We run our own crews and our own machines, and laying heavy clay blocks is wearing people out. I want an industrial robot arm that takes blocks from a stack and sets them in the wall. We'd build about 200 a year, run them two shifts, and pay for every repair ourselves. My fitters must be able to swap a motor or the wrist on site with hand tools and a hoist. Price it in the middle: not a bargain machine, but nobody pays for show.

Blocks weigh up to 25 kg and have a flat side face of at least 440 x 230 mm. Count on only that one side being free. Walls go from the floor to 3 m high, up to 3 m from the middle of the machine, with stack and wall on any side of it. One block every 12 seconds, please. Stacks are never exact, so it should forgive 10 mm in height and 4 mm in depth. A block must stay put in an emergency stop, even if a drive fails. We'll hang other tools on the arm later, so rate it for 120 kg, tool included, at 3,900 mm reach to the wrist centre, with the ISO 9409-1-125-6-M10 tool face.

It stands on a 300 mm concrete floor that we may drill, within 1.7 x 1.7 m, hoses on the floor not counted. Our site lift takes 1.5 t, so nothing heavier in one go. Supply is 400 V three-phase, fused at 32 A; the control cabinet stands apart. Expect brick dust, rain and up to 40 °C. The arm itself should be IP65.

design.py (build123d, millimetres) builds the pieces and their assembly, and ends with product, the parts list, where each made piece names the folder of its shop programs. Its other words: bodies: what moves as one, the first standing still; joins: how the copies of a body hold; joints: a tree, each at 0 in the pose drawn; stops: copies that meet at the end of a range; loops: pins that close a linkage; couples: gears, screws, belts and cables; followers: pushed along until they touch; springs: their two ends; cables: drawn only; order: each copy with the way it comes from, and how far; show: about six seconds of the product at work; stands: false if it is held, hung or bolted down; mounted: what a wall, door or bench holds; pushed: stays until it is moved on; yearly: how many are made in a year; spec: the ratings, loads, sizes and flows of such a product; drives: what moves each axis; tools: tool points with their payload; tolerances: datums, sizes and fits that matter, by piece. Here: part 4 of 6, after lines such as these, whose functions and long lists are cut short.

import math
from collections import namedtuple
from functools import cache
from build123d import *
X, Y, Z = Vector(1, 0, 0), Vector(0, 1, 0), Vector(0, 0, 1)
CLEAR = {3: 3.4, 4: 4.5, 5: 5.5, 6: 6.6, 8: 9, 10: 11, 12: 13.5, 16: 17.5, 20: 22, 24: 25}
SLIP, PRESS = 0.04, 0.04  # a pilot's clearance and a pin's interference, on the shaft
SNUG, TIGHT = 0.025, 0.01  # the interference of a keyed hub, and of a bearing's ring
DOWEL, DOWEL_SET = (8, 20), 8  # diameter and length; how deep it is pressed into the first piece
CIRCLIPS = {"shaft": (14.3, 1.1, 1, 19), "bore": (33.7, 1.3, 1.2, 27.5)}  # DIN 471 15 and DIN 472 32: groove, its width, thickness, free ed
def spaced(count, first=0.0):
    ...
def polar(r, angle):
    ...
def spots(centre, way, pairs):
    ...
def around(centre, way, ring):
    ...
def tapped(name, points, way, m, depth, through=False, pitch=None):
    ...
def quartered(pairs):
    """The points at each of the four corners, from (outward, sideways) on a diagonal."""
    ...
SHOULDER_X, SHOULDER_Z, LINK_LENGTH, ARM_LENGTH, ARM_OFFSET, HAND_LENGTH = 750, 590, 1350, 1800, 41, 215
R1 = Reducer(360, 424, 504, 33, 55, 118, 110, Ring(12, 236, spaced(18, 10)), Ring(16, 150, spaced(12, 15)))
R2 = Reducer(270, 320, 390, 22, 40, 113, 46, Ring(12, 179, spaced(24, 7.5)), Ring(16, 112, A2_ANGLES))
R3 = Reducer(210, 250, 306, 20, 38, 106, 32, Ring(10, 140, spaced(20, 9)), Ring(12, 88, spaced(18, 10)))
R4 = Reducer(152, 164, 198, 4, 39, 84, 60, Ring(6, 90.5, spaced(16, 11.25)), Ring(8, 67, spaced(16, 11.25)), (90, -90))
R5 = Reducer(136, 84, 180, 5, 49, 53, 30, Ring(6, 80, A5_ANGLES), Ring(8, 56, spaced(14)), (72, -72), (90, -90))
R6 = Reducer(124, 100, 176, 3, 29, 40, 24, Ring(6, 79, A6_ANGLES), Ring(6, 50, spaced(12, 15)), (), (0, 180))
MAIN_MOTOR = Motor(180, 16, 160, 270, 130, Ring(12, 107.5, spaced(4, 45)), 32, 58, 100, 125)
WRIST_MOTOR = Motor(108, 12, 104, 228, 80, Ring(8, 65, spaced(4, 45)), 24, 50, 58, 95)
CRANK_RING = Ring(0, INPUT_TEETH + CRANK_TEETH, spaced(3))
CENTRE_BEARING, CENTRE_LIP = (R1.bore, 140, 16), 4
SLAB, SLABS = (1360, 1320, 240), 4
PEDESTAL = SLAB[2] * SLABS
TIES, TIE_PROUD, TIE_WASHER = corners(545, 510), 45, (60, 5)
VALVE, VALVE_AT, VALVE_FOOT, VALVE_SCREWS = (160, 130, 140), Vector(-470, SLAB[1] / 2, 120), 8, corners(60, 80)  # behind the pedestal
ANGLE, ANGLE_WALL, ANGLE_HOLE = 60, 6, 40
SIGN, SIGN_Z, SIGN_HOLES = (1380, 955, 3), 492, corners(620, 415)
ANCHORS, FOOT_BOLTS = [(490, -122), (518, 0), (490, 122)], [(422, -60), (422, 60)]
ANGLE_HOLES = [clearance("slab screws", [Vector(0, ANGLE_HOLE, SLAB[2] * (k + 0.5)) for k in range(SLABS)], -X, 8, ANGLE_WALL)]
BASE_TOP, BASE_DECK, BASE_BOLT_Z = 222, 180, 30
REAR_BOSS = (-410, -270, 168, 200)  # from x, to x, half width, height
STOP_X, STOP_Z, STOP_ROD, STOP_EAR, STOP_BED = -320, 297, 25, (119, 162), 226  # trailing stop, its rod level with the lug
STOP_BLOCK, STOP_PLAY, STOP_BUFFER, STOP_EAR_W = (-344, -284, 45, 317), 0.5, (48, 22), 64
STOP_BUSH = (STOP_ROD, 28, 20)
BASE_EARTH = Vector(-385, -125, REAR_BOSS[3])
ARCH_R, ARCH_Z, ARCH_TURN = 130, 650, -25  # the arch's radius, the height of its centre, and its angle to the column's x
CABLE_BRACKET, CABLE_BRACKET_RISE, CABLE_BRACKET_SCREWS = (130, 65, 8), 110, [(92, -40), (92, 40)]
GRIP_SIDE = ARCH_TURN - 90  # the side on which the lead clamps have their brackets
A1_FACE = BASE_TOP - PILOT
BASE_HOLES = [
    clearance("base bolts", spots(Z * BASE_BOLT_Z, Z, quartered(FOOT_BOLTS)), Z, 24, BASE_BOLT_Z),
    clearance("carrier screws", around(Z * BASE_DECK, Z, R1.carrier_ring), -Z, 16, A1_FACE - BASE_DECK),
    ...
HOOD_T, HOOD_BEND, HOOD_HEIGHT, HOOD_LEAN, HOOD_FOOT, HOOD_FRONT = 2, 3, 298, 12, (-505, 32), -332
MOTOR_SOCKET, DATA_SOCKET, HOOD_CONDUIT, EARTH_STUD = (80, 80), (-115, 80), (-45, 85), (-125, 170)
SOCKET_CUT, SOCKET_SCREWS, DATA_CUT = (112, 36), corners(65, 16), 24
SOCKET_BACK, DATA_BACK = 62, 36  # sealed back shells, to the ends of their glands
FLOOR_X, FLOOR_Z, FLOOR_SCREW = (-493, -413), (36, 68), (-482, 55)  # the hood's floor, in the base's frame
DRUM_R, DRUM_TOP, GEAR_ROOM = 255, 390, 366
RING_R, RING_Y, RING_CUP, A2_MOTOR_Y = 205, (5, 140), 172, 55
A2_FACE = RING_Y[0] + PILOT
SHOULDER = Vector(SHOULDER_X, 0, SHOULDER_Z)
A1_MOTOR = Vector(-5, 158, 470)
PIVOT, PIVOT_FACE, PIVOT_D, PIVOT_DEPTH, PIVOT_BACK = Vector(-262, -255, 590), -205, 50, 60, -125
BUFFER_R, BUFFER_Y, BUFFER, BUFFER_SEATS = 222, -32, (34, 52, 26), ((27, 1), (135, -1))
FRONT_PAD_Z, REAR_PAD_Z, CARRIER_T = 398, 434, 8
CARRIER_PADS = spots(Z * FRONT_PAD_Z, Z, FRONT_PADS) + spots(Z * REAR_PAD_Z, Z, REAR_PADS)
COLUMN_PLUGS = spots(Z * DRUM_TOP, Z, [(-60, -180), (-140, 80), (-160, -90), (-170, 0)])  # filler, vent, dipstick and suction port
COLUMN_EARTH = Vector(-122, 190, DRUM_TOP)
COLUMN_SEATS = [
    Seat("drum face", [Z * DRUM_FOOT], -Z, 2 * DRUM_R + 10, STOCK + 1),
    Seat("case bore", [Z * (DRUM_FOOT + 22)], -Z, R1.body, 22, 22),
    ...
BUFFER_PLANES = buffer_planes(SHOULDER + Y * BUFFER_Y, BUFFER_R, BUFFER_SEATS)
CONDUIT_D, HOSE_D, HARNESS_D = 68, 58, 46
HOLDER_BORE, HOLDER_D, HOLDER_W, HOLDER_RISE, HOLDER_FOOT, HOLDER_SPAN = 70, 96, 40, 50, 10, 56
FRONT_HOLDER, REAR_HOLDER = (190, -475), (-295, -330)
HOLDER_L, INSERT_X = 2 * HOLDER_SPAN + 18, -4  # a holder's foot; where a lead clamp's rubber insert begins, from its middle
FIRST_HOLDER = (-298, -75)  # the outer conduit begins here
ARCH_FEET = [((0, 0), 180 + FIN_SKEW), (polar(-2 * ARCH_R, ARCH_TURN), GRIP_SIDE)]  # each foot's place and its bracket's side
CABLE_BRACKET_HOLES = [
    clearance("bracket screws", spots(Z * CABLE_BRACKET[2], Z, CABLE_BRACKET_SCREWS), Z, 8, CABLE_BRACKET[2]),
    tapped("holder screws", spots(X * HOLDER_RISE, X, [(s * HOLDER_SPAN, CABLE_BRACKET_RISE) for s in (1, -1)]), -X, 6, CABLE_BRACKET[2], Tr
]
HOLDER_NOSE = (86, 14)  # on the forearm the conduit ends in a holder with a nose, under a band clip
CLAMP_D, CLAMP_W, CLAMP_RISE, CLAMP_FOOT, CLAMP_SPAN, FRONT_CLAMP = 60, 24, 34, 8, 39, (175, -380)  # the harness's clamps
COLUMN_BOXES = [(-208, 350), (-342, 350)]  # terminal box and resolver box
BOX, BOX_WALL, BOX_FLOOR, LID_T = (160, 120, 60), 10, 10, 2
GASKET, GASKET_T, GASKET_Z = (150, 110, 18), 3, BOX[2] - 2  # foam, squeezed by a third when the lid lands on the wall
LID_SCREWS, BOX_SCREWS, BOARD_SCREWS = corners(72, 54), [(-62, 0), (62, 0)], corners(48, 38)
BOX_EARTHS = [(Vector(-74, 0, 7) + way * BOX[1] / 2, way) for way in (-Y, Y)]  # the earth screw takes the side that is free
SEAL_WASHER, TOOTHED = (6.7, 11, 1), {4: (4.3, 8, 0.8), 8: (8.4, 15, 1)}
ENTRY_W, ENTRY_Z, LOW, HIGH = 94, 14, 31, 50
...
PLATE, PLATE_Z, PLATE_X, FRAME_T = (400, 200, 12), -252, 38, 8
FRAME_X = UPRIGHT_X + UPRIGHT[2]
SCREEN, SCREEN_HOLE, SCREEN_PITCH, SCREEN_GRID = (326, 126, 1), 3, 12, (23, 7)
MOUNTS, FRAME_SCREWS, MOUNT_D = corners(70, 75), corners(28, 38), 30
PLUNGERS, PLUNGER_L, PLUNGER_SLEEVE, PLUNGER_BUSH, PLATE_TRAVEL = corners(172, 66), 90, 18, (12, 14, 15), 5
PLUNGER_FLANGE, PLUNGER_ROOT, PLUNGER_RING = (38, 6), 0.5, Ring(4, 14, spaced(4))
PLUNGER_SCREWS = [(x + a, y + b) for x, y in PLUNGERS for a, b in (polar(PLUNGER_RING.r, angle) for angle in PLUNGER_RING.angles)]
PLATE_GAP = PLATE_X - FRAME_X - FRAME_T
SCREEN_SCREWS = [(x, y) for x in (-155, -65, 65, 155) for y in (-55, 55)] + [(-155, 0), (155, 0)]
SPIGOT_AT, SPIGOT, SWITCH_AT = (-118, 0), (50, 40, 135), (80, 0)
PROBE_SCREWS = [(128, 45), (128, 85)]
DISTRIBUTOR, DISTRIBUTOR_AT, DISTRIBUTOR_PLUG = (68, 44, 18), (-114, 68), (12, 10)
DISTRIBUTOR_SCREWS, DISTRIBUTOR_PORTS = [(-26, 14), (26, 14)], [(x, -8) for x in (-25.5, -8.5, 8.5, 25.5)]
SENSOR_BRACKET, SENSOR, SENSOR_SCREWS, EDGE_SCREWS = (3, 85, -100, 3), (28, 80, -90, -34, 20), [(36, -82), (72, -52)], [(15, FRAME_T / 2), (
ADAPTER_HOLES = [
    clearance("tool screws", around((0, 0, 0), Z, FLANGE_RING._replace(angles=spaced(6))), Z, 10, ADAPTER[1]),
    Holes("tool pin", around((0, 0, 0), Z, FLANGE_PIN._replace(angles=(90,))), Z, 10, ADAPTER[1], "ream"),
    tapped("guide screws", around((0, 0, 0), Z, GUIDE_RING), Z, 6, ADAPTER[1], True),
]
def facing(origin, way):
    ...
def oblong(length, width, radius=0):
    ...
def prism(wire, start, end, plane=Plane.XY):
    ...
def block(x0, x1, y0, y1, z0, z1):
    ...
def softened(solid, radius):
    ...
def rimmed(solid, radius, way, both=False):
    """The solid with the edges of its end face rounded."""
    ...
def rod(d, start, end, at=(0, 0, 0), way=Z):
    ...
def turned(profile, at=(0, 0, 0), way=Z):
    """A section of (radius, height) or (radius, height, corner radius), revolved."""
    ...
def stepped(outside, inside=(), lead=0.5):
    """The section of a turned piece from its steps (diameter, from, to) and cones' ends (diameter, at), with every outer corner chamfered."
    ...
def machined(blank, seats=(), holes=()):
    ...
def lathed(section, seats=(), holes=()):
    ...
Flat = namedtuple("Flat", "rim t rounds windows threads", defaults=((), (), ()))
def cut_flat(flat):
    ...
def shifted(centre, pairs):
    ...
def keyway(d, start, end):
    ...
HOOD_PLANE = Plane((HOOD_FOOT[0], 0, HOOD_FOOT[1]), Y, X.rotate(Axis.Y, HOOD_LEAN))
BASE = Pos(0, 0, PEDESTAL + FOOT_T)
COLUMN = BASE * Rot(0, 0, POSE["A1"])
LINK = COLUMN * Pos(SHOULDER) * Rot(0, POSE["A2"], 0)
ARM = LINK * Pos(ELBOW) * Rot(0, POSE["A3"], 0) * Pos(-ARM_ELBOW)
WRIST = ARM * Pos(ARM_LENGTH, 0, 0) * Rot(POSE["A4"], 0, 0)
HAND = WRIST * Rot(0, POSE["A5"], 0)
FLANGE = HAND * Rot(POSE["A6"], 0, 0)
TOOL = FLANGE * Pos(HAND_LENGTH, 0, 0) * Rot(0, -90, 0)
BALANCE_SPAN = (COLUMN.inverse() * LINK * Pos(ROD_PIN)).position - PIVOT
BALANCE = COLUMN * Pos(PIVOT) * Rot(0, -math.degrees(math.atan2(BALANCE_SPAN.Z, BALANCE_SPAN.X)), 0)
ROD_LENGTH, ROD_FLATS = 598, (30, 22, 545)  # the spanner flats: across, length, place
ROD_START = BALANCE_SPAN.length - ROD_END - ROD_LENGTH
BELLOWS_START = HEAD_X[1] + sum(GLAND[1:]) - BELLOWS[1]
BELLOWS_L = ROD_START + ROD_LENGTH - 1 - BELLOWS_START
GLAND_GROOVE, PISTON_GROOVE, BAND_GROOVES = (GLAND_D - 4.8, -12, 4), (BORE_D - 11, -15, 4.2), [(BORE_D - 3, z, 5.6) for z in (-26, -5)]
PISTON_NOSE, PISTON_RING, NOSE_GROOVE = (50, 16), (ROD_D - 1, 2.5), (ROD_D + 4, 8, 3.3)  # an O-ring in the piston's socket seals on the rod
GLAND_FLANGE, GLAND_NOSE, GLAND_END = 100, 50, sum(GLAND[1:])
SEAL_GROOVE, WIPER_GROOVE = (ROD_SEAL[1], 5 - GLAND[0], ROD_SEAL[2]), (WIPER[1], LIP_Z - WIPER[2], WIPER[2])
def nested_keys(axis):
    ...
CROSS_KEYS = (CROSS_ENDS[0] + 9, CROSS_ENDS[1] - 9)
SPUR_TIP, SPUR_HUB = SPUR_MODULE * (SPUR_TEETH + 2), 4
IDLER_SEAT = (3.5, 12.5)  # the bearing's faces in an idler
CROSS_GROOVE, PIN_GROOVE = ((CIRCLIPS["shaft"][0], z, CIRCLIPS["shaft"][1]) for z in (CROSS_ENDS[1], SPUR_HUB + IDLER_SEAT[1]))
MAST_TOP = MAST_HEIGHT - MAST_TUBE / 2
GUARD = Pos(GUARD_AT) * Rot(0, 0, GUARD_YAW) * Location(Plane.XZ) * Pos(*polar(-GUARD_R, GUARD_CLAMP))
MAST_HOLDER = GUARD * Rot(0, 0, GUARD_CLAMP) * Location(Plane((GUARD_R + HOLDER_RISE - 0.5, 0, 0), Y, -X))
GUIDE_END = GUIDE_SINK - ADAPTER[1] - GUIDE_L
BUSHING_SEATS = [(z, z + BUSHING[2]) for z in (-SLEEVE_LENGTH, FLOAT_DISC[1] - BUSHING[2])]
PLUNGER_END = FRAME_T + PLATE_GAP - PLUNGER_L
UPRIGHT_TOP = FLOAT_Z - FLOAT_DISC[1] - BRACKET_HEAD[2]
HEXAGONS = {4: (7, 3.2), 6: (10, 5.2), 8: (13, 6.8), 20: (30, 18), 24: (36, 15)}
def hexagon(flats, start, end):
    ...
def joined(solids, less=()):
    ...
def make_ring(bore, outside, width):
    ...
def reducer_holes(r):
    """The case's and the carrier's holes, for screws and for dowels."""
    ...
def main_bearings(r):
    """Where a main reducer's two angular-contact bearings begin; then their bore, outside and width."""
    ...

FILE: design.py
def make_bevel(size, bore, wheel=False, hub=None, nose=0):
    """A mitre gear of module 2 with its apex at the origin; a pinion has a tooth on +x, a wheel a gap."""
    teeth, face, usual_hub = BEVELS[size]
    cone, back, module = teeth * math.sqrt(2), teeth + (hub or usual_hub), 2

    def heel(height):
        """Radius and z on the back cone, so far above the pitch circle."""
        return (cone + height) / math.sqrt(2), (cone - height) / math.sqrt(2)

    def flank(height, side, z):
        roll = [math.sqrt(max((q / cone / math.cos(math.radians(20))) ** 2 - 1, 0)) for q in (cone, cone + height)]
        half = (math.pi * module / 2 + BACKLASH) / (2 * cone) - roll[0] + math.atan(roll[0]) + roll[1] - math.atan(roll[1])
        r, level = heel(height)
        return Vector(*polar(r * z / level, side * math.degrees(half) * math.sqrt(2)), z)

    def gap(z):
        left, right = ([flank(k * module, side, z) for k in (-1.2, 0, 1.1)] for side in (-1, 1))
        return Wire([Edge.make_three_point_arc(*left), Edge.make_line(left[2], right[2]), Edge.make_three_point_arc(*right[::-1]), Edge.make_line(right[0], left[0])])

    tip, root, r = heel(module), heel(-1.6 * module), bore / 2
    toe = tuple(v * (1 - face / cone) for v in tip)
    with BuildPart() as gear:
        add(turned([(0, toe[1]), toe, tip, root, (r + 5, root[1]), (r + 5, back - 1), (r + 3, back - 1), (r + 3, back), (0, back)]))
        cutter = Solid.make_loft([gap(toe[1] - 1), gap(root[1] + 1)], True)
        add([cutter.rotate(Axis.Z, a) for a in spaced(teeth, 0 if wheel else 180 / teeth)], mode=Mode.SUBTRACT)
        start = ARM_LENGTH - NESTED["A5"].end if nose else 0
        add(rod(bore - SNUG, start, back), mode=Mode.SUBTRACT)
        add(keyway(bore, max(start, toe[1] + 3), back), mode=Mode.SUBTRACT)
        if nose:
            add(rod(nose, 0, back), mode=Mode.SUBTRACT)
    return gear.part


def make_accumulator():
    r, length = VESSEL[0] / 2, VESSEL[1]
    shell = [(0, 14), (24, 14), (24, 22), (r, 34, 58), (r, length - 10, 68), (12, length - 10), (12, length), (0, length)]
    return joined([turned(shell), hexagon(41, 0, 14), rod(22, -14, 0), rod(2 * r + 2, length / 2 - 3, length / 2 + 3)], [rod(10, -14, 30)])


def make_gauge():
    return joined([rod(12, -12, 0), hexagon(17, 0, 18), turned(stepped([(72, 18, 46)], lead=2))], [rod(62, 44, 46)])


def make_filling_valve():
    return joined([rod(16, -12, 0), hexagon(22, 0, 10), rod(16, 10, 32)])


def make_breather():
    m, _, length = BREATHER
    return joined([rod(m, -length, 0), hexagon(14, 0, 5), rimmed(rod(16, 5, 15), 2, Z)], [rod(5, -length, 9), rod(3, -9, 9, Z * 7, X)])


def make_rod_end():
    """Its neck points to -z, with the lug of its clamp screws; the eye lies along x."""
    (eye, width, ball), (m, _, depth) = ROD_EYE, ROD_THREAD
    solids = [rod(eye, -width / 2, width / 2, way=X), rod(ROD_SPACER[1], -ball / 2, ball / 2, way=X), rod(ROD_NECK, -ROD_END, -40), block(-16, 16, 10, 34, 2 - ROD_END, depth - ROD_END)]
    return joined(solids, [rod(ROD_PIN_D + TIGHT, -ball, ball, way=X), rod(m, -ROD_END, depth + 1 - ROD_END)])


def make_plate_washer():
    side, thickness = TIE_WASHER
    return joined([block(-side / 2, side / 2, -side / 2, side / 2, 0, thickness)], [rod(20.5, 0, thickness)])


def make_bellows():
    """A cuff on the guide's nose, the folds, and a cuff with its clip on the rod."""
    d, start, cuff = BELLOWS
    end, large, small, wall = BELLOWS_L - cuff, GLAND_NOSE / 2, ROD_D / 2, 3
    pitch = (end - start - 4) / BELLOWS_FOLDS
    folds = [(d / 2 - 7 * (k % 2), start + 2 + k * pitch / 2) for k in range(2 * BELLOWS_FOLDS + 1)]
    outside = [(large + wall, 0), (large + wall, start), *folds, (small + wall, end), (small + wall, BELLOWS_L)]
    inside = [(large - 0.3, 0), (large - 0.3, start), *[(r - 4, z) for r, z in folds], (small - 0.3, end - 1), (small - 0.3, BELLOWS_L)]
    clip = Pos(0, 0, BELLOWS_L - CLIP_W - 2) * make_band_clip(ROD_D)
    return joined([lathed(outside + inside[::-1]), clip])


def make_end_holder():
    start, end, centre = HOLDER_W / 2 - 1, HOLDER_W / 2 - 1 + HOLDER_NOSE[1], Z * HOLDER_RISE
    return joined([make_holder(), rod(HOLDER_NOSE[0], start, end, centre, X)], [rod(HOLDER_BORE, start, end, centre, X)])


def make_band_clip(seat):
    """Drawn up on a cuff over the given diameter."""
    return make_ring(seat + 5.6, seat + 7, CLIP_W)


def make_block_buffer():
    return joined([rimmed(prism(oblong(*BUFFER[:2], 6), 0, BUFFER[2]), 3, Z)], [rod(CLEAR[8], 0, 8), rod(15, 8, BUFFER[2])])


def make_stud_buffer(d, height, m, stud):
    return joined([rimmed(rod(d, 0, height), 2, Z), rod(m, -stud, 0)])


def make_holder():
    """A conduit's ring along x, on a foot that stands on z = 0."""
    half, centre = HOLDER_W / 2, Z * HOLDER_RISE
    with BuildPart() as holder:
        add(prism(oblong(HOLDER_W, HOLDER_L, 6), 0, HOLDER_FOOT))
        add(block(-half + 4, half - 4, -32, 32, HOLDER_FOOT, HOLDER_RISE))
        add(rimmed(rod(HOLDER_D, 1 - half, half - 1, centre, X), 4, X, both=True))
        add(softened(block(-12, 12, -14, 14, HOLDER_RISE, HOLDER_RISE + HOLDER_D / 2 + 8), 3))
        add(rod(HOLDER_BORE, -half, half, centre, X), mode=Mode.SUBTRACT)
        add([rod(CLEAR[6], 0, HOLDER_FOOT, Y * s * HOLDER_SPAN) for s in (1, -1)], mode=Mode.SUBTRACT)
    return holder.part


def make_lead_clamp():
    """A holder with a rubber insert that grips each lead; the rest of its ring can take a conduit's end."""
    half, centre = HOLDER_W / 2, Z * HOLDER_RISE
    ways = [rod(d, -half, half, centre + Vector(0, y, z), X) for y, z, d in (*MOTOR_WAYS, EARTH_WAY, SPARE_WAY, DATA_WAY)]
    return joined([make_holder(), rod(HOLDER_BORE, INSERT_X, half, centre, X)], ways)


def make_harness_clamp():
    half, centre = CLAMP_W / 2, Z * CLAMP_RISE
    solids = [block(-half, half, -18, CLAMP_SPAN + 9, 0, CLAMP_FOOT), rod(CLAMP_D, -half, half, centre, X)]
    return joined(solids, [rod(HARNESS_D + 2, -half, half, centre, X), rod(CLEAR[6], 0, CLAMP_FOOT, Y * CLAMP_SPAN)])


def make_vacuum_valve():
    """Foot on z = 0, a spigot on each side, the solenoid on top and the vent's filter in front."""
    length, height, depth = VALVE
    middle = Z * depth / 2
    solids = [
        prism(oblong(length, height + 56, 8), 0, VALVE_FOOT), prism(oblong(length, height, 8), 0, depth),
        rod(SPIGOT[0], -length / 2 - 60, length / 2 + 60, middle, X), rod(70, 0, height, middle, -Y), rod(90, depth, depth + 40),
    ]
    return joined(solids, [rod(SPIGOT[1], -length, length, middle, X), *[rod(CLEAR[8], 0, VALVE_FOOT, p) for p in VALVE_SCREWS]])


def make_tool_pin():
    """Round in the adapter; in the flange it is relieved toward the pilot, so that it only clocks the tool."""
    d, length = FLANGE_PIN.m, 2 * ADAPTER[1]
    return joined([lathed(stepped([(d + PRESS, 0, length / 2), (d - SLIP, length / 2, length)], lead=1))], [block(-d, d, y, y + 3, length / 2, length) for y in (3, -6)])


def make_guard_collar():
    """A slit ring that snaps shut on the guard's end."""
    width = 34
    with BuildPart() as collar:
        add(rimmed(rod(HOLDER_D - 4, 0, width), 8, Z, both=True))
        add(rod(GUARD_COIL + GUARD_WIRE + 0.5, 0, width), mode=Mode.SUBTRACT)
        add(block(0, HOLDER_D, -1, 1, 0, width), mode=Mode.SUBTRACT)
    return collar.part


def make_hose_guard():
    """A wire coil round the hose's arc."""
    start, end = GUARD_ARC

    def point(turns):
        out, z = polar(GUARD_COIL / 2, 360 * turns)
        return Vector(*polar(GUARD_R + out, start + (end - start) * turns / GUARD_TURNS), z)

    path = Edge.make_spline([point(k / 8) for k in range(8 * GUARD_TURNS + 1)])
    with BuildPart() as guard:
        with BuildSketch(Plane(path @ 0, z_dir=path % 0)):
            Circle(GUARD_WIRE / 2)
        sweep(path=path, is_frenet=True, clean=False)
    return guard.part


def make_cable_entry(ways):
    """It sits in a notch of the box's wall, with a lip on each side; the lid's gasket runs over it."""
    half, wide = BOX_WALL / 2, ENTRY_W / 2
    body = [block(-half - 2, half + 2, -38, 38, ENTRY_Z - 4, GASKET_Z), block(-half, half, -wide, wide, ENTRY_Z, GASKET_Z)]
    return joined(body, [block(-half, half, -wide, wide, 0, ENTRY_Z)] + [rod(d, -BOX_WALL, BOX_WALL, (0, y, z), X) for y, z, d in ways])


def make_terminal_block():
    plate = cut_flat(Flat(oblong(*BOARD[:2], 3), BOARD[2], [(CLEAR[3], BOARD_SCREWS)]))
    return joined([plate, *[block(-TERMINAL_X, TERMINAL_X, y - 3.3, y + 3.3, BOARD[2], 26) for y in range(-35, 36, 7)]])


def make_motor_socket():
    """On the outside of the hood's panel, which lies on z = 0."""
    length, width = SOCKET_CUT
    solids = [prism(oblong(length + 30, width + 9, 4), -5, 0), prism(oblong(length + 6, width + 7, 5), -30, -5), prism(oblong(length - 2, width - 2, 3), 0, SOCKET_BACK)]
    return joined(solids, [prism(oblong(length - 2, width - 2, 3), -30, -14), *[rod(CLEAR[4], -5, 0, p) for p in SOCKET_SCREWS]])


def make_data_socket():
    return joined([rod(DATA_CUT, 0, 14), rod(18, 14, DATA_BACK), hexagon(30, -5, 0), rod(26, -26, -5)], [rod(20, -26, -12), block(9, 11.5, -1.5, 1.5, -26, -12)])


def make_grommet(bore, hole, sheet):
    return lathed([(bore / 2, -3), (hole / 2 + 4, -3), (hole / 2 + 4, 0), (hole / 2, 0), (hole / 2, sheet), (hole / 2 + 2, sheet), (hole / 2 + 1, sheet + 3), (bore / 2, sheet + 3)])


def make_spacer():
    return joined([hexagon(5.5, 0, SPACER), rod(3, -5, 0)], [rod(3, 1.5, SPACER)])


MOUNT_LENGTH = PLATE_GAP - PLATE_TRAVEL
SENSOR_THREADS = [tapped("screws", spots((0, 0, 0), Z, SENSOR_SCREWS), Z, 4, 10)]
PROBE_THREADS = [tapped("screws", spots((0, 0, 0), Z, PROBE_SCREWS), Z, 6, 10)]


def make_rubber_mount():
    return joined([rod(MOUNT_D, 0, MOUNT_LENGTH)], [rod(8, 0, 12)])


def make_laser_sensor():
    x0, x1, y0, y1, depth = SENSOR
    return machined(joined([softened(block(x0, x1, y0, y1, -depth, 0), 3)], [block(x0 + 7, x1 - 7, y0 + 8, y1 - 10, -depth, 1 - depth)]), holes=SENSOR_THREADS)


def make_touch_probe():
    x = PROBE_SCREWS[0][0]
    solids = [block(x - 14, x + 14, 30, 125, -30, 0), softened(block(x - 20, x + 20, 122, 172, -38, 2), 3), rod(8, -150, 30, (x, 0, -18), Y)]
    return machined(joined(solids), holes=PROBE_THREADS)


def make_distributor():
    (length, width, height), (d, proud) = DISTRIBUTOR, DISTRIBUTOR_PLUG
    solids = [prism(oblong(length, width, 4), -height, 0), *[rod(d, -height - proud, -height, p) for p in DISTRIBUTOR_PORTS]]
    return joined(solids, [rod(CLEAR[4], -height, 0, p) for p in DISTRIBUTOR_SCREWS])


def make_hose_clamp():
    """A band round the hose's cuff, with its bolt."""
    return joined([rod(HOSE_D + 8, 0, 36), rod(14, -26, 26, (0, -HOSE_D / 2 - 8, 18), X)], [rod(SPIGOT[0], 0, 36)])


def make_vacuum_switch():
    return joined([rod(10, -7, 0), hexagon(19, 0, 10), rod(26, 10, 62), rod(12, 62, 74)])


# ---------------------------------------------------------------- Where each copy sits, and on which body

PLACES, SCREWS, BOXES, PINNED, HOLDERS = {}, {}, {}, {}, []


def fit(name, body, *places):
    """Enters copies of a piece, and gives their names."""
    copies = PLACES.setdefault(name, [])
    copies += [(body, place) for place in places]
    return [f"{name}-{k + 1}" for k in range(len(copies) - len(places), len(copies))]


def at(frame, point, way=Z):
    return frame * Location(facing(point, way))


def screws(name, body, frame, points, way, m, length):
    SCREWS[name] = (m, length)
    return fit(name, body, *[at(frame, p, way) for p in points])


def dowels(piece, body, frame, holes):
    PINNED[piece] = fit("Dowel", body, *[at(frame, p - holes.way * DOWEL_SET, holes.way) for p in holes.points])


def earth_screw(body, frame, where, way):
    """Gives the place of the lug under its head."""
    screws("Earth screw", body, frame, [where], way, 6, 10)
    return at(frame, where, way)


def meshed(phase, teeth, direction, mate):
    """How a mate must be turned that lies in the given direction from a gear."""
    return direction + 180 + (180 + (direction - phase) * teeth) / mate


def idler(name, fixed, turning, place, phase):
    gear = place * Pos(0, 0, SPUR_HUB) * Rot(0, 0, phase)
    fit("Idler pin", fixed, place)
    fit(name, turning, gear)
    fit("Bore circlip", turning, gear * Pos(0, 0, IDLER_SEAT[0] - CIRCLIPS["bore"][2]))
    fit("Shaft circlip", fixed, place * Pos(0, 0, PIN_GROOVE[1]))
    return bearing("6002", turning, fixed, gear * Pos(0, 0, IDLER_SEAT[0]))


def bearing(number, outer, inner, place):
    return fit(f"Bearing {number} outer", outer, place) + fit(f"Bearing {number} inner", inner, place)


def motor(kind, size, fixed, turning, place, phase=0):
    parts = [c for part in ("stator", "brake", "resolver") for c in fit(f"{kind} motor {part}", fixed, place)]
    fit(f"{kind} motor O-ring", fixed, place * Pos(0, 0, -4.1))
    screws(f"{kind} motor screw", fixed, place, around(Z * size.plate, Z, size.ring), Z, size.ring.m, 35 if size is MAIN_MOTOR else 25)
    return parts + fit(f"{kind} motor rotor", turning, place * Rot(0, 0, phase))


def reducer(axis, r, case_body, case_place, carrier_body, carrier_place):
    parts = fit(f"{axis} reducer case", case_body, case_place) + fit(f"{axis} reducer carrier", carrier_body, carrier_place)
    if r in (R1, R2, R3):
        parts += fit(f"{axis} main bearing", case_body, *[case_place * Pos(0, 0, z) for z in main_bearings(r)[0]])
        parts += fit(f"{axis} lip seal", case_body, case_place * Pos(0, 0, r.front - 12))
        fit(f"{axis} O-ring", case_body, case_place * Pos(0, 0, r.back + 8))
    for part, (_, pins), body, place in zip(parts, reducer_holes(r), (case_body, carrier_body), (case_place, carrier_place)):
        dowels(part, body, place, pins)
    return parts


def wiring_box(kind, body, place, insert):
    fit("Wiring box", body, place)
    fit("Box seal washer", body, *[place * Pos(x, y, BOX_FLOOR) for x, y in BOX_SCREWS])
    screws("Box screw", body, place, spots(Z * (BOX_FLOOR + SEAL_WASHER[2]), Z, BOX_SCREWS), Z, 6, 20)
    fit("Spacer", body, *[place * Pos(x, y, BOX_FLOOR) for x, y in BOARD_SCREWS])
    fit(insert, body, place * Pos(0, 0, BOX_FLOOR + SPACER))
    screws("Board screw", body, place, spots(Z * (BOX_FLOOR + SPACER + BOARD[2]), Z, BOARD_SCREWS), Z, 3, 6)
    for side, p in zip(("outlet", "inlet"), BOX_SEATS[1].points):
        fit(f"{kind} {side} grommet", body, place * Pos(p.X, 0))
    fit("Lid gasket", body, place * Pos(0, 0, GASKET_Z))
    fit("Box lid", body, place * Pos(0, 0, BOX[2]))
    fit("Lid washer", body, *[place * Pos(x, y, BOX[2] + LID_T) for x, y in LID_SCREWS])
    screws("Lid screw", body, place, spots(Z * (BOX[2] + LID_T + TOOTHED[4][2]), Z, LID_SCREWS), Z, 4, 12)
    BOXES[kind] = body, place


def holder(body, place, name="Conduit holder"):
    HOLDERS.append((fit(name, body, place), screws("Holder screw", body, place, spots(Z * HOLDER_FOOT, Z, [(0, HOLDER_SPAN), (0, -HOLDER_SPAN)]), Z, 6, 16)))
    return place * Pos(0, 0, HOLDER_RISE)


def upright_holder(body, place, name):
    """A holder on a cable bracket; its x looks toward the bracket's foot."""
    fit("Cable bracket", body, place)
    screws("Cable bracket screw, thread lock", body, place, CABLE_BRACKET_HOLES[0].points, Z, 8, 20)
    return holder(body, place * Location(Plane((HOLDER_RISE, 0, CABLE_BRACKET_RISE), -Z, -X)), name)


def clamp(body, place):
    fit("Harness clamp", body, place)
    screws("Harness clamp screw", body, place, [(0, CLAMP_SPAN, CLAMP_FOOT)], Z, 6, 16)
    return place * Pos(0, 0, CLAMP_RISE)


def keys(body, place, d, middles):
    return fit("Small key" if d < 30 else "Large key", body, *[place * Pos(d / 2, 0, z) for z in middles])


def places(name):
    return [place for _, place in PLACES[name]]


def every(name, share=0, shares=1):
    """The copies of a piece, or one of several equal shares of them."""
    count = len(PLACES[name]) // shares
    return [f"{name}-{k + 1}" for k in range(share * count, (share + 1) * count)]


# Pedestal and base
FLOOR, DECK = Location(), Pos(0, 0, PEDESTAL)
CORNER = (SLAB[0] / 2 + ANGLE_WALL, SLAB[1] / 2 + ANGLE_WALL)
SIGN_PLACE, HOOD = at(FLOOR, (0, -CORNER[1], SIGN_Z), -Y), BASE * Location(HOOD_PLANE)
fit("Bottom slab", "base", FLOOR)
fit("Slab", "base", *[Pos(0, 0, SLAB[2] * k) for k in range(1, SLABS)])
for name in ("Floor stud", "Coupling nut"):
    fit(name, "base", *[Pos(x, y) for x, y in TIES])
fit("Tie rod", "base", *[DECK * Pos(x, y, TIE_PROUD) for x, y in TIES])
VALVE_PLACE = at(FLOOR, VALVE_AT, Y)
VALVE_PORTS = [at(VALVE_PLACE, way * (VALVE[0] / 2 + 60) + Z * VALVE[2] / 2, -way) for way in (-X, X)]
fit("Vacuum valve", "base", VALVE_PLACE)
screws("Valve screw", "base", VALVE_PLACE, spots(Z * VALVE_FOOT, Z, VALVE_SCREWS), Z, 8, 25)
fit("Hose clamp", "base", *[port * Pos(0, 0, 15) for port in VALVE_PORTS])
for name, height in (("Plate washer", 0), ("Tie nut", TIE_WASHER[1])):
    fit(name, "base", *[DECK * Pos(x, y, height) for x, y in TIES])
for turn in (Rot(0, 0, 0), Rot(0, 0, 180), DECK * Rot(0, 180, 0), DECK * Rot(180, 0, 0)):
    fit("Corner angle", "base", turn * Pos(-CORNER[0], -CORNER[1]))
    screws("Angle screw", "base", places("Corner angle")[-1], ANGLE_HOLES[0].points, -X, 8, 25)
fit("Sign spacer", "base", *[SIGN_PLACE * Pos(x, y, -ANGLE_WALL) for x, y in SIGN_HOLES])
fit("Sign panel", "base", SIGN_PLACE)
screws("Sign screw", "base", SIGN_PLACE, spots(Z * SIGN[2], Z, SIGN_HOLES), Z, 8, 25)
fit("Foot plate", "base", *[DECK * Rot(0, 0, a) for a in spaced(4, 45)])
for name, height in (("Anchor rod", 36), ("Anchor washer", 0), ("Anchor nut", 3)):
    fit(name, "base", *[BASE * Pos(x, y, height) for x, y in quartered(ANCHORS)])
fit("Base", "base", BASE)
for name, height in (("Base washer", 0), ("Base bolt", 4)):
    fit(name, "base", *[BASE * Pos(p + Z * height) for p in BASE_HOLES[0].points])
STOP = at(BASE, (STOP_X, 0, STOP_Z), Y)
fit("Stop rod", "base", STOP)
fit("A1 buffer", "base", STOP * Pos(0, 0, STOP_EAR[0] - STOP_BUFFER[1]), STOP * Pos(0, 0, -STOP_EAR[0]))
fit("Trailing stop", "trailing stop", BASE)
fit("Stop bush", "trailing stop", *[STOP * Pos(0, 0, z) for z in (-STOP_BLOCK[2] / 2, STOP_BLOCK[2] / 2 - STOP_BUSH[2])])
earth_screw("base", BASE, BASE_EARTH, Z)
fit("Connector hood", "base", HOOD)
for holes in BASE_HOLES[-2:]:
    screws("Hood screw", "base", BASE, [p + holes.way * HOOD_T for p in holes.points], holes.way, 6, 12)
fit("Hood floor", "base", BASE)
for way in (Y, -Y):
    screws("Hood floor screw", "base", BASE, spots(way * (REAR_BOSS[2] + HOOD_T), way, [FLOOR_SCREW]), way, 6, 12)
    fit("Hood floor nut", "base", at(BASE, *spots(way * (REAR_BOSS[2] - HOOD_T), way, [FLOOR_SCREW]), -way))
fit("Motor socket", "base", HOOD * Pos(*MOTOR_SOCKET))
screws("Socket screw", "base", HOOD, spots(-Z * 5, Z, shifted(MOTOR_SOCKET, SOCKET_SCREWS)), -Z, 4, 12)
fit("Socket nut", "base", *[HOOD * Pos(x, y, HOOD_T) for x, y in shifted(MOTOR_SOCKET, SOCKET_SCREWS)])
fit("Data socket", "base", HOOD * Pos(*DATA_SOCKET))
fit("Data socket nut", "base", HOOD * Pos(*DATA_SOCKET, HOOD_T))
STUD = at(HOOD, EARTH_STUD, -Z)
screws("Earth stud", "base", HOOD, [(*EARTH_STUD, HOOD_T + TOOTHED[8][2])], Z, 8, 25)
fit("Earth washer", "base", HOOD * Pos(*EARTH_STUD, HOOD_T))
for height in (0, TOOTHED[8][2] + HEXAGONS[8][1]):  # the second nut takes the site's lead
    fit("Earth washer", "base", STUD * Pos(0, 0, height))
    fit("Earth nut", "base", STUD * Pos(0, 0, height + TOOTHED[8][2]))
fit("Hood grommet", "base", HOOD * Pos(*HOOD_CONDUIT))

# A1, column and A2
A1_PLACE, A1_DRIVE, A2_DRIVE = Pos(0, 0, A1_FACE), COLUMN * Pos(A1_MOTOR) * Rot(0, 0, 90), at(COLUMN, SHOULDER + Y * A2_MOTOR_Y, Y) * Rot(0, 0, 180)
A1_UNIT = reducer("A1", R1, "column", COLUMN * A1_PLACE, "base", BASE * A1_PLACE)
A1_UNIT += fit("A1 centre bearing", "base", BASE * A1_PLACE * Pos(0, 0, R1.length + CENTRE_LIP)) + fit("A1 centre gear", "A1 centre", COLUMN * A1_PLACE * Pos(0, 0, R1.length))
screws("A1 carrier screw", "base", BASE, BASE_HOLES[1].points, -Z, 16, 65)
screws("A1 case screw", "column", COLUMN, around(Z * (A1_FACE + R1.front), Z, R1.case_ring), -Z, 12, 45)
fit("Column", "column", COLUMN)
fit("Tube seal", "column", COLUMN * Pos(0, 0, GEAR_ROOM))
fit("Oil plug", "column", *[COLUMN * Pos(p) for p in COLUMN_PLUGS])
MOTORS = {"A1": motor("Main", MAIN_MOTOR, "column", "A1 rotor", A1_DRIVE), "A2": motor("Main", MAIN_MOTOR, "column", "A2 rotor", A2_DRIVE)}
fit("A1 input gear", "A1 rotor", A1_DRIVE)
fit("A2 input gear", "A2 rotor", A2_DRIVE)
A2_UNIT = reducer("A2", R2, "link arm", at(LINK, Y * A2_FACE, -Y), "column", at(COLUMN, SHOULDER + Y * A2_FACE, -Y))
for k, p in enumerate(around(Z * R2.length, Z, CRANK_RING)):
    A2_UNIT += fit("A2 crank", f"A2 crank {k + 1}", places("A2 reducer carrier")[0] * Pos(p))
screws("A2 carrier screw", "column", COLUMN, COLUMN_SEATS[-1].points, Y, 16, 55)
screws("A2 case screw", "link arm", LINK, around(Y * (A2_FACE - R2.front), Y, R2.case_ring), Y, 12, 40)
for plane in BUFFER_PLANES:
    fit("A2 buffer", "column", COLUMN * Location(plane))
    screws("Buffer screw", "column", COLUMN * Location(plane), [Z * 8], Z, 8, 20)
FRONT_DECK, REAR_DECK = COLUMN * Pos(0, 0, FRONT_PAD_Z), COLUMN * Pos(0, 0, REAR_PAD_Z)
fit("Front carrier", "column", FRONT_DECK)
fit("Rear carrier", "column", REAR_DECK)
screws("Carrier screw", "column", COLUMN, [p + Z * CARRIER_T for p in CARRIER_PADS], Z, 8, 20)
REAR_RING = holder("column", REAR_DECK * Pos(*REAR_HOLDER, CARRIER_T) * Rot(0, 0, -90))
FRONT_RING = holder("column", FRONT_DECK * Pos(*FRONT_HOLDER, CARRIER_T))
wiring_box("Power", "column", REAR_DECK * Pos(*COLUMN_BOXES[0], CARRIER_T) * Rot(0, 0, 90), "Terminal block")
wiring_box("Data", "column", REAR_DECK * Pos(*COLUMN_BOXES[1], CARRIER_T) * Rot(0, 0, 90), "Resolver board")
COLUMN_CLAMP = clamp("column", FRONT_DECK * Pos(*FRONT_CLAMP, CARRIER_T))
COLUMN_LUG = earth_screw("column", COLUMN, COLUMN_EARTH, Z)
POWER_LUG, DATA_LUG = (earth_screw(*BOXES[kind], *side) for kind, side in zip(("Power", "Data"), BOX_EARTHS))
# Ties hold the hose to the conduit: the conduit's place, its direction, and the side that the hose is on.
CABLE_TIES = [("column", COLUMN * Location(Plane(*tie))) for tie in (((100, -475, 456), X, -Z), ((380, -530, 432), (1, -0.5, -0.15), (-0.2, -0.1, -1)))]
CABLE_TIES += [("link arm", LINK * Location(Plane((x, LINK_PAD_Y - HOLDER_RISE, z), X, side))) for x, z, side in ((340, 31, (0, -1, -0.9)), (620, 19, -Y), (930, 6, -Y))]

# Link arm and counterbalance
MOUTH_PLACE = LINK * Location(MOUTH_PLANE)
fit("Link arm", "link arm", LINK)
fit("Oil plug", "link arm", *[at(LINK, *plug) for plug in LINK_PLUGS])
for plane in ELBOW_PLANES:
    fit("A3 buffer", "link arm", LINK * Location(plane))
    screws("Buffer screw", "link arm", LINK * Location(plane), [Z * 8], Z, 8, 20)
LINK_LUG, LINK_CLAMP = earth_screw("link arm", MOUTH_PLACE, LINK_EARTH, Z), clamp("link arm", at(LINK, EYE_CLAMP, -Y))
fit("Harness plate", "link arm", MOUTH_PLACE)
fit("Harness grommet", "link arm", MOUTH_PLACE * Pos(0, 0, MOUTH_PLATE_T) * Rot(180, 0, 0))
screws("Harness plate screw, thread lock", "link arm", MOUTH_PLACE, spots(Z * MOUTH_PLATE_T, Z, MOUTH_SCREWS), Z, 6, 12)
LOWER_RING, UPPER_RING = (holder("link arm", at(LINK, (x, LINK_PAD_Y, z), -Y)) for x, z in LINK_HOLDERS)
PIVOT_PLACE, BARREL, MANIFOLD_PLACE = at(COLUMN, (PIVOT.X, PIVOT_FACE, PIVOT.Z), -Y), at(BALANCE, (0, 0, 0), X), BALANCE * Pos(PORT_X, 0)
GUIDE, PISTON = BARREL * Pos(0, 0, HEAD_X[1]), BARREL * Pos(0, 0, ROD_START)

fit("Pivot pin", "column", PIVOT_PLACE)
fit("Pivot washer", "column", at(COLUMN, (PIVOT.X, PIVOT_BACK, PIVOT.Z), Y))
screws("Pivot screw", "column", places("Pivot washer")[0], [Z * PIVOT_WASHER[1]], Z, 20, 50)
fit("Pivot cap", "column", PIVOT_PLACE * Pos(0, 0, PIVOT_PIN_L))
screws("Pivot cap screw", "column", PIVOT_PLACE, around(Z * (PIVOT_PIN_L + PIVOT_CAP[1]), Z, CAP_RING), Z, 8, 20)
fit("Cylinder eye", "cylinder", at(BALANCE, (0, 0, 0), Y))
fit("Pivot bush", "cylinder", at(BALANCE, -Y * 40, Y))
fit("Grease nipple", "cylinder", BALANCE * Pos(0, 0, CYL_EYE[0] / 2))
fit("Cylinder barrel", "cylinder", BARREL)
fit("Barrel collar", "cylinder", BARREL)
fit("Breather", "cylinder", at(BARREL, BARREL_HOLES[0].points[0], -Y))
fit("Cylinder head", "cylinder", BARREL)
fit("Manifold", "cylinder", MANIFOLD_PLACE)
for name, port in zip(("Accumulator", "Pressure gauge", "Filling valve"), MANIFOLD_HOLES[1:]):
    fit(name, "cylinder", at(MANIFOLD_PLACE, port.points[0], port.way))
fit("Rod guide", "cylinder", GUIDE)
fit("Rod seal", "cylinder", GUIDE * Pos(0, 0, SEAL_GROOVE[1]))
fit("Rod wiper", "cylinder", GUIDE * Pos(0, 0, WIPER_GROOVE[1]))
fit("Cylinder O-ring", "cylinder", GUIDE * Pos(0, 0, GLAND_GROOVE[1] + 2))
screws("Rod guide screw", "cylinder", GUIDE, GLAND_HOLES[0].points, Z, 8, 25)
fit("Bellows", "cylinder", BARREL * Pos(0, 0, BELLOWS_START))
fit("Bellows clip", "cylinder", places("Bellows")[0] * Pos(0, 0, 7))
fit("Piston rod", "piston", PISTON)
fit("Piston", "piston", PISTON)
fit("Piston seal", "piston", PISTON * Pos(0, 0, PISTON_GROOVE[1] + 0.1))
fit("Guide band", "piston", *[PISTON * Pos(0, 0, z + 0.1) for _, z, _ in BAND_GROOVES])
fit("Piston O-ring", "piston", PISTON * Pos(0, 0, NOSE_GROOVE[1] + NOSE_GROOVE[2] / 2))
screws("Piston screw", "piston", PISTON, [-Z * PISTON_L], -Z, 20, 60)
fit("Rod end", "piston", BARREL * Pos(0, 0, BALANCE_SPAN.length))
fit("Rod stud", "piston", PISTON * Pos(0, 0, ROD_LENGTH))
fit("Rod spacer", "link arm", *[at(LINK, ROD_PIN + way * (ROD_EYE[2] / 2 + 0.5), way) for way in (Y, -Y)])
fit("Rod pin", "link arm", at(LINK, (ROD_PIN.X, 0, ROD_PIN.Z), Y))
fit("Keeper screw, thread lock", "link arm", LINK * Pos(KEEPER + Z * (KEEPER_GROOVE[0] / 2 + KEEPER_L)))

# A3, forearm and the wrist's drives
A3_DRIVE, ALONG = at(ARM, ARM_ELBOW + Y * A3_MOTOR_Y, Y), at(ARM, (0, 0, 0), X)
A3_UNIT = reducer("A3", R3, "forearm", at(ARM, ARM_ELBOW + Y * A3_FACE, Y), "link arm", at(LINK, ELBOW + Y * A3_FACE, Y))
screws("A3 carrier screw", "link arm", LINK, LINK_HOLES[1].points, -Y, 12, 50)
screws("A3 case screw", "forearm", ARM, around(ARM_ELBOW + Y * (A3_FACE + R3.front), Y, R3.case_ring), -Y, 10, 35)
fit("Forearm", "forearm", ARM)
fit("Input seal", "forearm", at(ARM, ARM_ELBOW + Y * A3_WALL[0], Y))
dowels("Forearm-1", "forearm", ARM, ARM_DOWEL)
fit("Wrist guide pin", "forearm", *[ALONG * Pos(p) for p in around(Z * (ARM_FRONT - LEAD_PIN[2]), Z, LEAD_PINS)])
fit("Oil plug", "forearm", ARM * Pos(ARM_PLUG), at(ALONG, CASE_PLUG, -Y))
MOTORS["A3"] = motor("Main", MAIN_MOTOR, "forearm", "A3 rotor", A3_DRIVE)
fit("A3 input gear", "A3 rotor", A3_DRIVE)
fit("Gear case", "forearm", ALONG)
fit("Arm extension", "forearm", ALONG)
screws("Extension screw", "forearm", ALONG, around(Z * (CASE_FRONT + EXTENSION_FLANGE), Z, ARM_RING), Z, 8, 170)
IDLER_PHASE, IDLER_WAY = meshed(0, A6_TEETH, IDLER_ANGLE, IDLER_TEETH), math.degrees(math.atan2(-STAGE_IDLER.Z, SHAFT_RING.r - STAGE_IDLER.Y))
STAGE_BEARING = idler("A6 stage idler", "forearm", "A6 idler", at(ARM, STAGE_IDLER, X), IDLER_PHASE)
PINION_CUPS, REAR_BEARING, STEADY_BEARING, SHAFT_KEYS = [], {}, {}, {}
for (axis, n), angle, seat in zip(NESTED.items(), SHAFT_RING.angles, WRIST_MOTORS):
    phase = meshed(IDLER_PHASE, IDLER_TEETH, IDLER_WAY, PINION_TEETH) if axis == "A6" else meshed(0, n.teeth, angle, PINION_TEETH)
    line, turning, wheel = ALONG * Pos(*polar(SHAFT_RING.r, angle)) * Rot(0, 0, phase), f"{axis} rotor", ALONG * Pos(0, 0, n.wheel)
    MOTORS[axis] = motor("Wrist", WRIST_MOTOR, "forearm", turning, at(ARM, seat, -X), -phase)
    fit("Long shaft", turning, line)
    fit(f"{axis} pinion", turning, line)
    fit("Pinion seal", "forearm", line * Pos(0, 0, PINION_REAR - PINION_SEAL[2] - 1))
    PINION_CUPS += fit("Needle bearing", "forearm", line * Pos(0, 0, CUP_FLOOR))
    REAR_BEARING[axis] = bearing("6805", "forearm", turning, line * Pos(0, 0, PINION_REAR))
    steady = line * Pos(0, 0, STEADY_START)
    STEADY_BEARING[axis] = bearing("6806", "forearm", turning, steady)
    fit("Steady sleeve", "forearm", steady)
    fit("Steady O-ring", "forearm", *[steady * Pos(0, 0, z + width / 2) for _, z, width in STEADY_GROOVES])
    fit(f"{axis} wheel", f"{axis} shaft", wheel)
    fit(f"{axis} shaft", f"{axis} shaft", ALONG)
    SHAFT_KEYS[axis] = keys(f"{axis} shaft", ALONG, n.d, nested_keys(axis))
A4_BEARING = bearing("6009", "forearm", "A4 shaft", ALONG * Pos(CASE_SEATS[-2].points[0]))
A5_REAR_BEARING = bearing("6006", "A4 shaft", "A5 shaft", ALONG * Pos(0, 0, NESTED["A4"].wheel))
A6_REAR_BEARING = bearing("6202", "A5 shaft", "A6 shaft", ALONG * Pos(0, 0, NESTED["A5"].wheel))
fit("End washer", "A6 shaft", at(ALONG, END_THREAD[0].points[0], -Z))
screws("End screw, thread lock", "A6 shaft", places("End washer")[0], [Z * END_WASHER[2]], Z, 6, 12)
ARM_DECK = ARM * Pos(0, 0, ARM_PAD.Z + ARM_CARRIER_T)
fit("Arm carrier", "forearm", ARM * Pos(0, 0, ARM_PAD.Z))
screws("Arm carrier screw, thread lock", "forearm", ARM, spots(ARM_PAD + Z * ARM_CARRIER_T, Z, ARM_PAD_SCREWS), Z, 8, 16)
ARM_RING_PLACE = holder("forearm", ARM_DECK * Pos(*ARM_HOLDER), "End holder")
fit("Conduit clip", "forearm", at(ARM_RING_PLACE, X * (HOLDER_W / 2 + 3), X))
wiring_box("Arm", "forearm", ARM_DECK * Pos(*ARM_BOX) * Rot(0, 0, 90), "Terminal block")
ARM_CLAMP_PLACE = clamp("forearm", ARM_DECK * Pos(*ARM_CLAMP) * Rot(0, 0, ARM_CLAMP_TURN))
ARM_LUG, ARM_BOX_LUG = earth_screw("forearm", ARM, ARM_PAD, Z), earth_screw(*BOXES["Arm"], *BOX_EARTHS[0])

# A4, wrist body and A5
INWARD, A5_LINE = at(WRIST, (0, 0, 0), -X), at(WRIST, Y * A5_FACE, -Y)
A4_UNIT = reducer("A4", R4, "forearm", at(ARM, X * A4_FACE, -X), "wrist", at(WRIST, X * NECK_X, -X))
A4_UNIT += fit("A4 reducer input", "A4 shaft", at(ARM, X * A4_FACE, -X))
screws("A4 case screw", "forearm", ALONG, around(Z * (A4_FACE - R4.front - 7), Z, R4.case_ring), Z, 6, 40)
screws("A4 carrier screw", "wrist", WRIST, around(X * (NECK_X + NECK_FLANGE[1]), X, R4.carrier_ring), X, 8, 25)
fit("Wrist body", "wrist", WRIST)
fit("Bearing sleeve", "wrist", at(WRIST, (0, 0, 0), X))
A5_FRONT_BEARING = bearing("6006", "wrist", "A5 shaft", INWARD * Pos(0, 0, -SLEEVE_END))
A6_CUP = fit("Needle bearing", "A5 shaft", at(ARM, X * NESTED["A5"].end, -X))
SUNK_CUPS = fit("Needle bearing", "A5 shaft", *[at(ALONG, seat.points[0] - seat.way * CUP_SUNK, -seat.way) for seat in NEEDLE_SEATS])
fit("Thrust bearing", "A5 shaft", at(ARM, X * NESTED["A5"].end, X))
fit("Swivel seal", "wrist", at(WRIST, Y * (SPUR_Y + SWIVEL_SEAL[2]), -Y))
fit("A5 bevel pinion", "A5 shaft", INWARD)
fit("A6 bevel pinion", "A6 shaft", INWARD)
A5_UNIT = reducer("A5", R5, "wrist", A5_LINE, "hand", at(HAND, Y * A5_FACE, -Y)) + fit("A5 reducer input", "A5 input", A5_LINE)
fit("A5 bevel wheel", "A5 input", at(WRIST, (0, 0, 0), Y))
screws("A5 case screw", "wrist", WRIST, around(Y * (A5_SEAT - A5_FLANGE_T), Y, R5.case_ring), -Y, 6, 25)
CHEEK_SEATS = around(Y * (CHEEK_Y[1] - CARRIER_SINK[1]), Y, R5.carrier_ring)
fit("A5 carrier washer", "hand", *[at(HAND, p, Y) for p in CHEEK_SEATS])
screws("A5 carrier screw", "hand", HAND, [p + Y * CARRIER_WASHER[2] for p in CHEEK_SEATS], Y, 8, 35)

# Hand and A6
IDLER, A6_LINE, FLANGE_PLACE = at(HAND, (SPUR_STEP, SPUR_FLOOR, 0), -Y), at(HAND, X * A6_FACE, -X), at(FLANGE, X * A6_FACE, X)
for name in ("Swivel housing", "Spur housing", "Wrist cover"):
    fit(name, "hand", HAND)
SWIVEL_BEARING = bearing("6910", "hand", "wrist", at(HAND, Y * SPUR_Y, -Y))
CROSS_PARTS = []
for x, turning, carrier in zip(CROSS_X, ("upper cross shaft", "lower cross shaft"), ("wrist", "hand")):
    line = at(HAND, X * x, -Y)
    fit("Cross shaft", turning, line)
    fit("Spur gear", turning, line * Pos(0, 0, SPUR_HUB - SPUR_FLOOR))
    fit("Shaft circlip", turning, line * Pos(0, 0, CROSS_GROOVE[1]))
    inner, outer = (bearing(number, body, turning, line * Pos(0, 0, z)) for number, body, z in zip(("6202", "6002"), (carrier, "hand"), CROSS_BEARINGS))
    CROSS_PARTS.append((inner, outer, keys(turning, line, CROSS_D, CROSS_KEYS)))
fit("A6 bevel wheel", "upper cross shaft", at(HAND, X * CROSS_X[0], -Y))
fit("A6 bevel pinion", "lower cross shaft", at(HAND, X * CROSS_X[1], -Y))
fit("A6 bevel wheel", "A6 input", at(HAND, X * CROSS_X[1], X))
IDLER_BEARING = idler("Idler gear", "hand", "idler", IDLER, 180 / IDLER_TEETH)
screws("Spur housing screw", "hand", HAND, spots(Y * (SPUR_FLOOR + 7), Y, SPUR_SCREWS), -Y, 6, 30)
screws("Cover screw", "hand", HAND, spots(Y * (COVER_TOP + COVER_SINK[1]), Y, COVER_SCREWS), -Y, 6, 25)
fit("Oil plug", "wrist", *[at(WRIST, *plug) for plug in WRIST_PLUGS])
fit("Oil plug", "hand", at(HAND, SWIVEL_PLUG, -Z))
WALL_PLUGS = fit("Oil plug", "forearm", *[at(ARM, p, X) for p in FIXTURE_HOLES])
fit("Cover plug", "hand", at(HAND, (COVER_PLUG[0], COVER_TOP + 6, COVER_PLUG[1]), -Y))
A6_UNIT = reducer("A6", R6, "hand", A6_LINE, "flange", at(FLANGE, X * A6_FACE, -X)) + fit("A6 reducer input", "A6 input", A6_LINE)
screws("A6 case screw", "hand", HAND, around(X * (A6_FACE - R6.front - 7), X, R6.case_ring), X, 6, 30)
fit("Tool flange", "flange", FLANGE_PLACE)
screws("Flange screw", "flange", FLANGE_PLACE, around(Z * (FLANGE_T - 7), Z, R6.carrier_ring), Z, 6, 16)

# Mast
MAST = ARM * Pos(MAST_PAD)
for name in ("Mast foot", "Mast post", "Mast jib"):
    fit(name, "forearm", MAST)
fit("Mast brace", "forearm", MAST * Pos((MAST_TUBE + BRACE[2]) / 2, 0, MAST_TOP - (MAST_TUBE + BRACE[2]) / 2) * Rot(0, -45, 0))
fit("Mast hanger", "forearm", ARM * MAST_HOLDER * Pos(0, 0, -HANGER_T))
screws("Mast screw", "forearm", MAST, spots(Z * MAST_FOOT[2], Z, MAST_SCREWS), Z, 8, 20)
holder("forearm", ARM * MAST_HOLDER)
fit("Hose guard", "forearm", ARM * GUARD)
fit("Guard collar", "forearm", at(ARM * GUARD * Rot(0, 0, GUARD_ARC[0] - 3), (GUARD_R, -17, 0), Y))

# Tool
FLOAT = TOOL * Pos(0, 0, FLOAT_Z - FLOAT_DISC[1])
FRAME, SUCTION = at(TOOL, (FRAME_X, 0, PLATE_Z), X), at(TOOL, (PLATE_X, 0, PLATE_Z), X)
fit("Tool adapter", "flange", TOOL)
fit("Tool pin", "flange", TOOL * Pos(ADAPTER_HOLES[1].points[0] - Z * 10))
screws("Tool screw", "flange", TOOL, [p - Z * ADAPTER[1] for p in ADAPTER_HOLES[0].points], -Z, 10, 20)
fit("Guide screw", "flange", *[at(TOOL, p, -Z) for p in around(Z * GUIDE_END, Z, GUIDE_RING)])
fit("Float spring", "tool", *[TOOL * Pos(p) for p in around(Z * FLOAT_Z, Z, GUIDE_RING)])
fit("Float disc", "tool", FLOAT)
fit("Guide sleeve", "tool", *[FLOAT * Pos(p) for p in around((0, 0, 0), Z, GUIDE_RING)])
fit("Ball bushing", "tool", *[sleeve * Pos(0, 0, z) for z, _ in BUSHING_SEATS for sleeve in places("Guide sleeve")])
fit("Float buffer", "tool", TOOL * Pos(0, 0, FLOAT_Z))
fit("Bracket head", "tool", TOOL * Pos(0, 0, UPRIGHT_TOP))
screws("Bracket screw", "tool", TOOL, spots(Z * UPRIGHT_TOP, Z, HEAD_SCREWS), -Z, 8, 16)
fit("Bracket upright", "tool", at(TOOL, (UPRIGHT_X, 0, PLATE_Z), X))
fit("Bracket shelf", "tool", TOOL * Pos(FRAME_X, 0, SHELF_Z))
fit("Bracket gusset", "tool", at(TOOL, (FRAME_X, GUSSET[2] / 2, SHELF_Z + SHELF[2]), -Y))
fit("Tool frame", "tool", FRAME)
screws("Frame screw", "tool", FRAME, spots(Z * FRAME_T, Z, FRAME_SCREWS), Z, 8, 16)
SENSOR_PLACE = at(FRAME, -X * (PLATE[0] / 2 + SENSOR_BRACKET[3]), X)
fit("Sensor bracket", "tool", SENSOR_PLACE)
screws("Sensor bracket screw", "tool", SENSOR_PLACE, spots((0, 0, 0), Z, EDGE_SCREWS), -Z, 4, 12)
fit("Laser sensor", "tool", SENSOR_PLACE)
screws("Laser screw", "tool", SENSOR_PLACE, spots(Z * SENSOR_BRACKET[3], Z, SENSOR_SCREWS), Z, 4, 10)
fit("Touch probe", "tool", FRAME)
screws("Sensor screw", "tool", FRAME, spots(Z * FRAME_T, Z, PROBE_SCREWS), Z, 6, 16)
fit("Rubber mount", "tool", *[FRAME * Pos(x, y, FRAME_T) for x, y in MOUNTS])
screws("Mount screw", "tool", FRAME, spots((0, 0, 0), Z, MOUNTS), -Z, 8, 16)
fit("Plunger sleeve", "tool", *[FRAME * Pos(x, y) for x, y in PLUNGERS])
fit("Plunger bush", "tool", *[sleeve * Pos(0, 0, z) for z in (PLUNGER_END + 0.5, FRAME_T - PLUNGER_BUSH[2] - 0.5) for sleeve in places("Plunger sleeve")])
screws("Sleeve screw, thread lock", "tool", FRAME, spots(-Z * PLUNGER_FLANGE[1], Z, PLUNGER_SCREWS), -Z, PLUNGER_RING.m, 12)
DISTRIBUTOR_PLACE = FRAME * Pos(*DISTRIBUTOR_AT)
fit("Sensor distributor", "tool", DISTRIBUTOR_PLACE)
screws("Distributor screw", "tool", DISTRIBUTOR_PLACE, spots(-Z * DISTRIBUTOR[2], Z, DISTRIBUTOR_SCREWS), -Z, 4, 25)
fit("Plate spring", "tool", *[FRAME * Pos(x, y, FRAME_T) for x, y in PLUNGERS])
fit("Plunger", "plate", *[SUCTION * Pos(x, y) for x, y in PLUNGERS])
screws("Plunger flange screw, thread lock", "plate", SUCTION, spots(-Z * PLUNGER_FLANGE[1], Z, PLUNGER_SCREWS), -Z, PLUNGER_RING.m, 12)
fit("Plunger washer", "plate", *[at(FRAME, (x, y, PLUNGER_END), -Z) for x, y in PLUNGERS])
screws("Plunger screw, thread lock", "plate", FRAME, spots(Z * (PLUNGER_END - END_WASHER[2]), Z, PLUNGERS), -Z, 6, 12)
fit("Suction plate", "plate", SUCTION)
fit("Plate seal", "plate", SUCTION * Pos(0, 0, PLATE[2]))
fit("Screen", "plate", SUCTION * Pos(0, 0, PLATE[2]))
screws("Screen screw, thread lock", "plate", SUCTION, spots(Z * (PLATE[2] + SCREEN[2]), Z, SCREEN_SCREWS), Z, 4, 6)
fit("Hose spigot", "plate", SUCTION * Pos(*SPIGOT_AT))
fit("Hose clamp", "plate", SUCTION * Pos(*SPIGOT_AT, 15 - SPIGOT[2]))
fit("Vacuum switch", "plate", at(SUCTION, SWITCH_AT, -Z))

# The leads' way across A1: a clamp under the base's bore, a holder on the axis, and a clamp at the arch's far foot
ARCH = COLUMN * Rot(0, 0, ARCH_TURN) * Pos(-ARCH_R, 0, ARCH_Z) * Rot(90, 0, 0)
BASE_GRIP = upright_holder("base", BASE * Pos(0, 0, BASE_DECK) * Rot(0, 0, GRIP_SIDE) * Rot(180, 0, 0), "Lead clamp")
AXIS_RING, COLUMN_GRIP = (
    upright_holder("column", REAR_DECK * Pos(*foot, CARRIER_T) * Rot(0, 0, side), name) for (foot, side), name in zip(ARCH_FEET, ("Conduit holder", "Lead clamp"))
)
FIRST_RING = holder("column", REAR_DECK * Pos(*FIRST_HOLDER, CARRIER_T) * Rot(0, 0, -90))

# ---------------------------------------------------------------- The pieces: made or bought

ORANGE, BRIGHT_ORANGE, BLACK, ZINC = "#d8621f paint", "#f04e14 paint", "#1d1d1f paint", "zinc steel"
IRON, LIGHT_CAST, ALUMINIUM, MILD, S355 = "ductile iron", "aluminium A356", "aluminium 6061-T6", "mild steel S235", "structural steel S355"
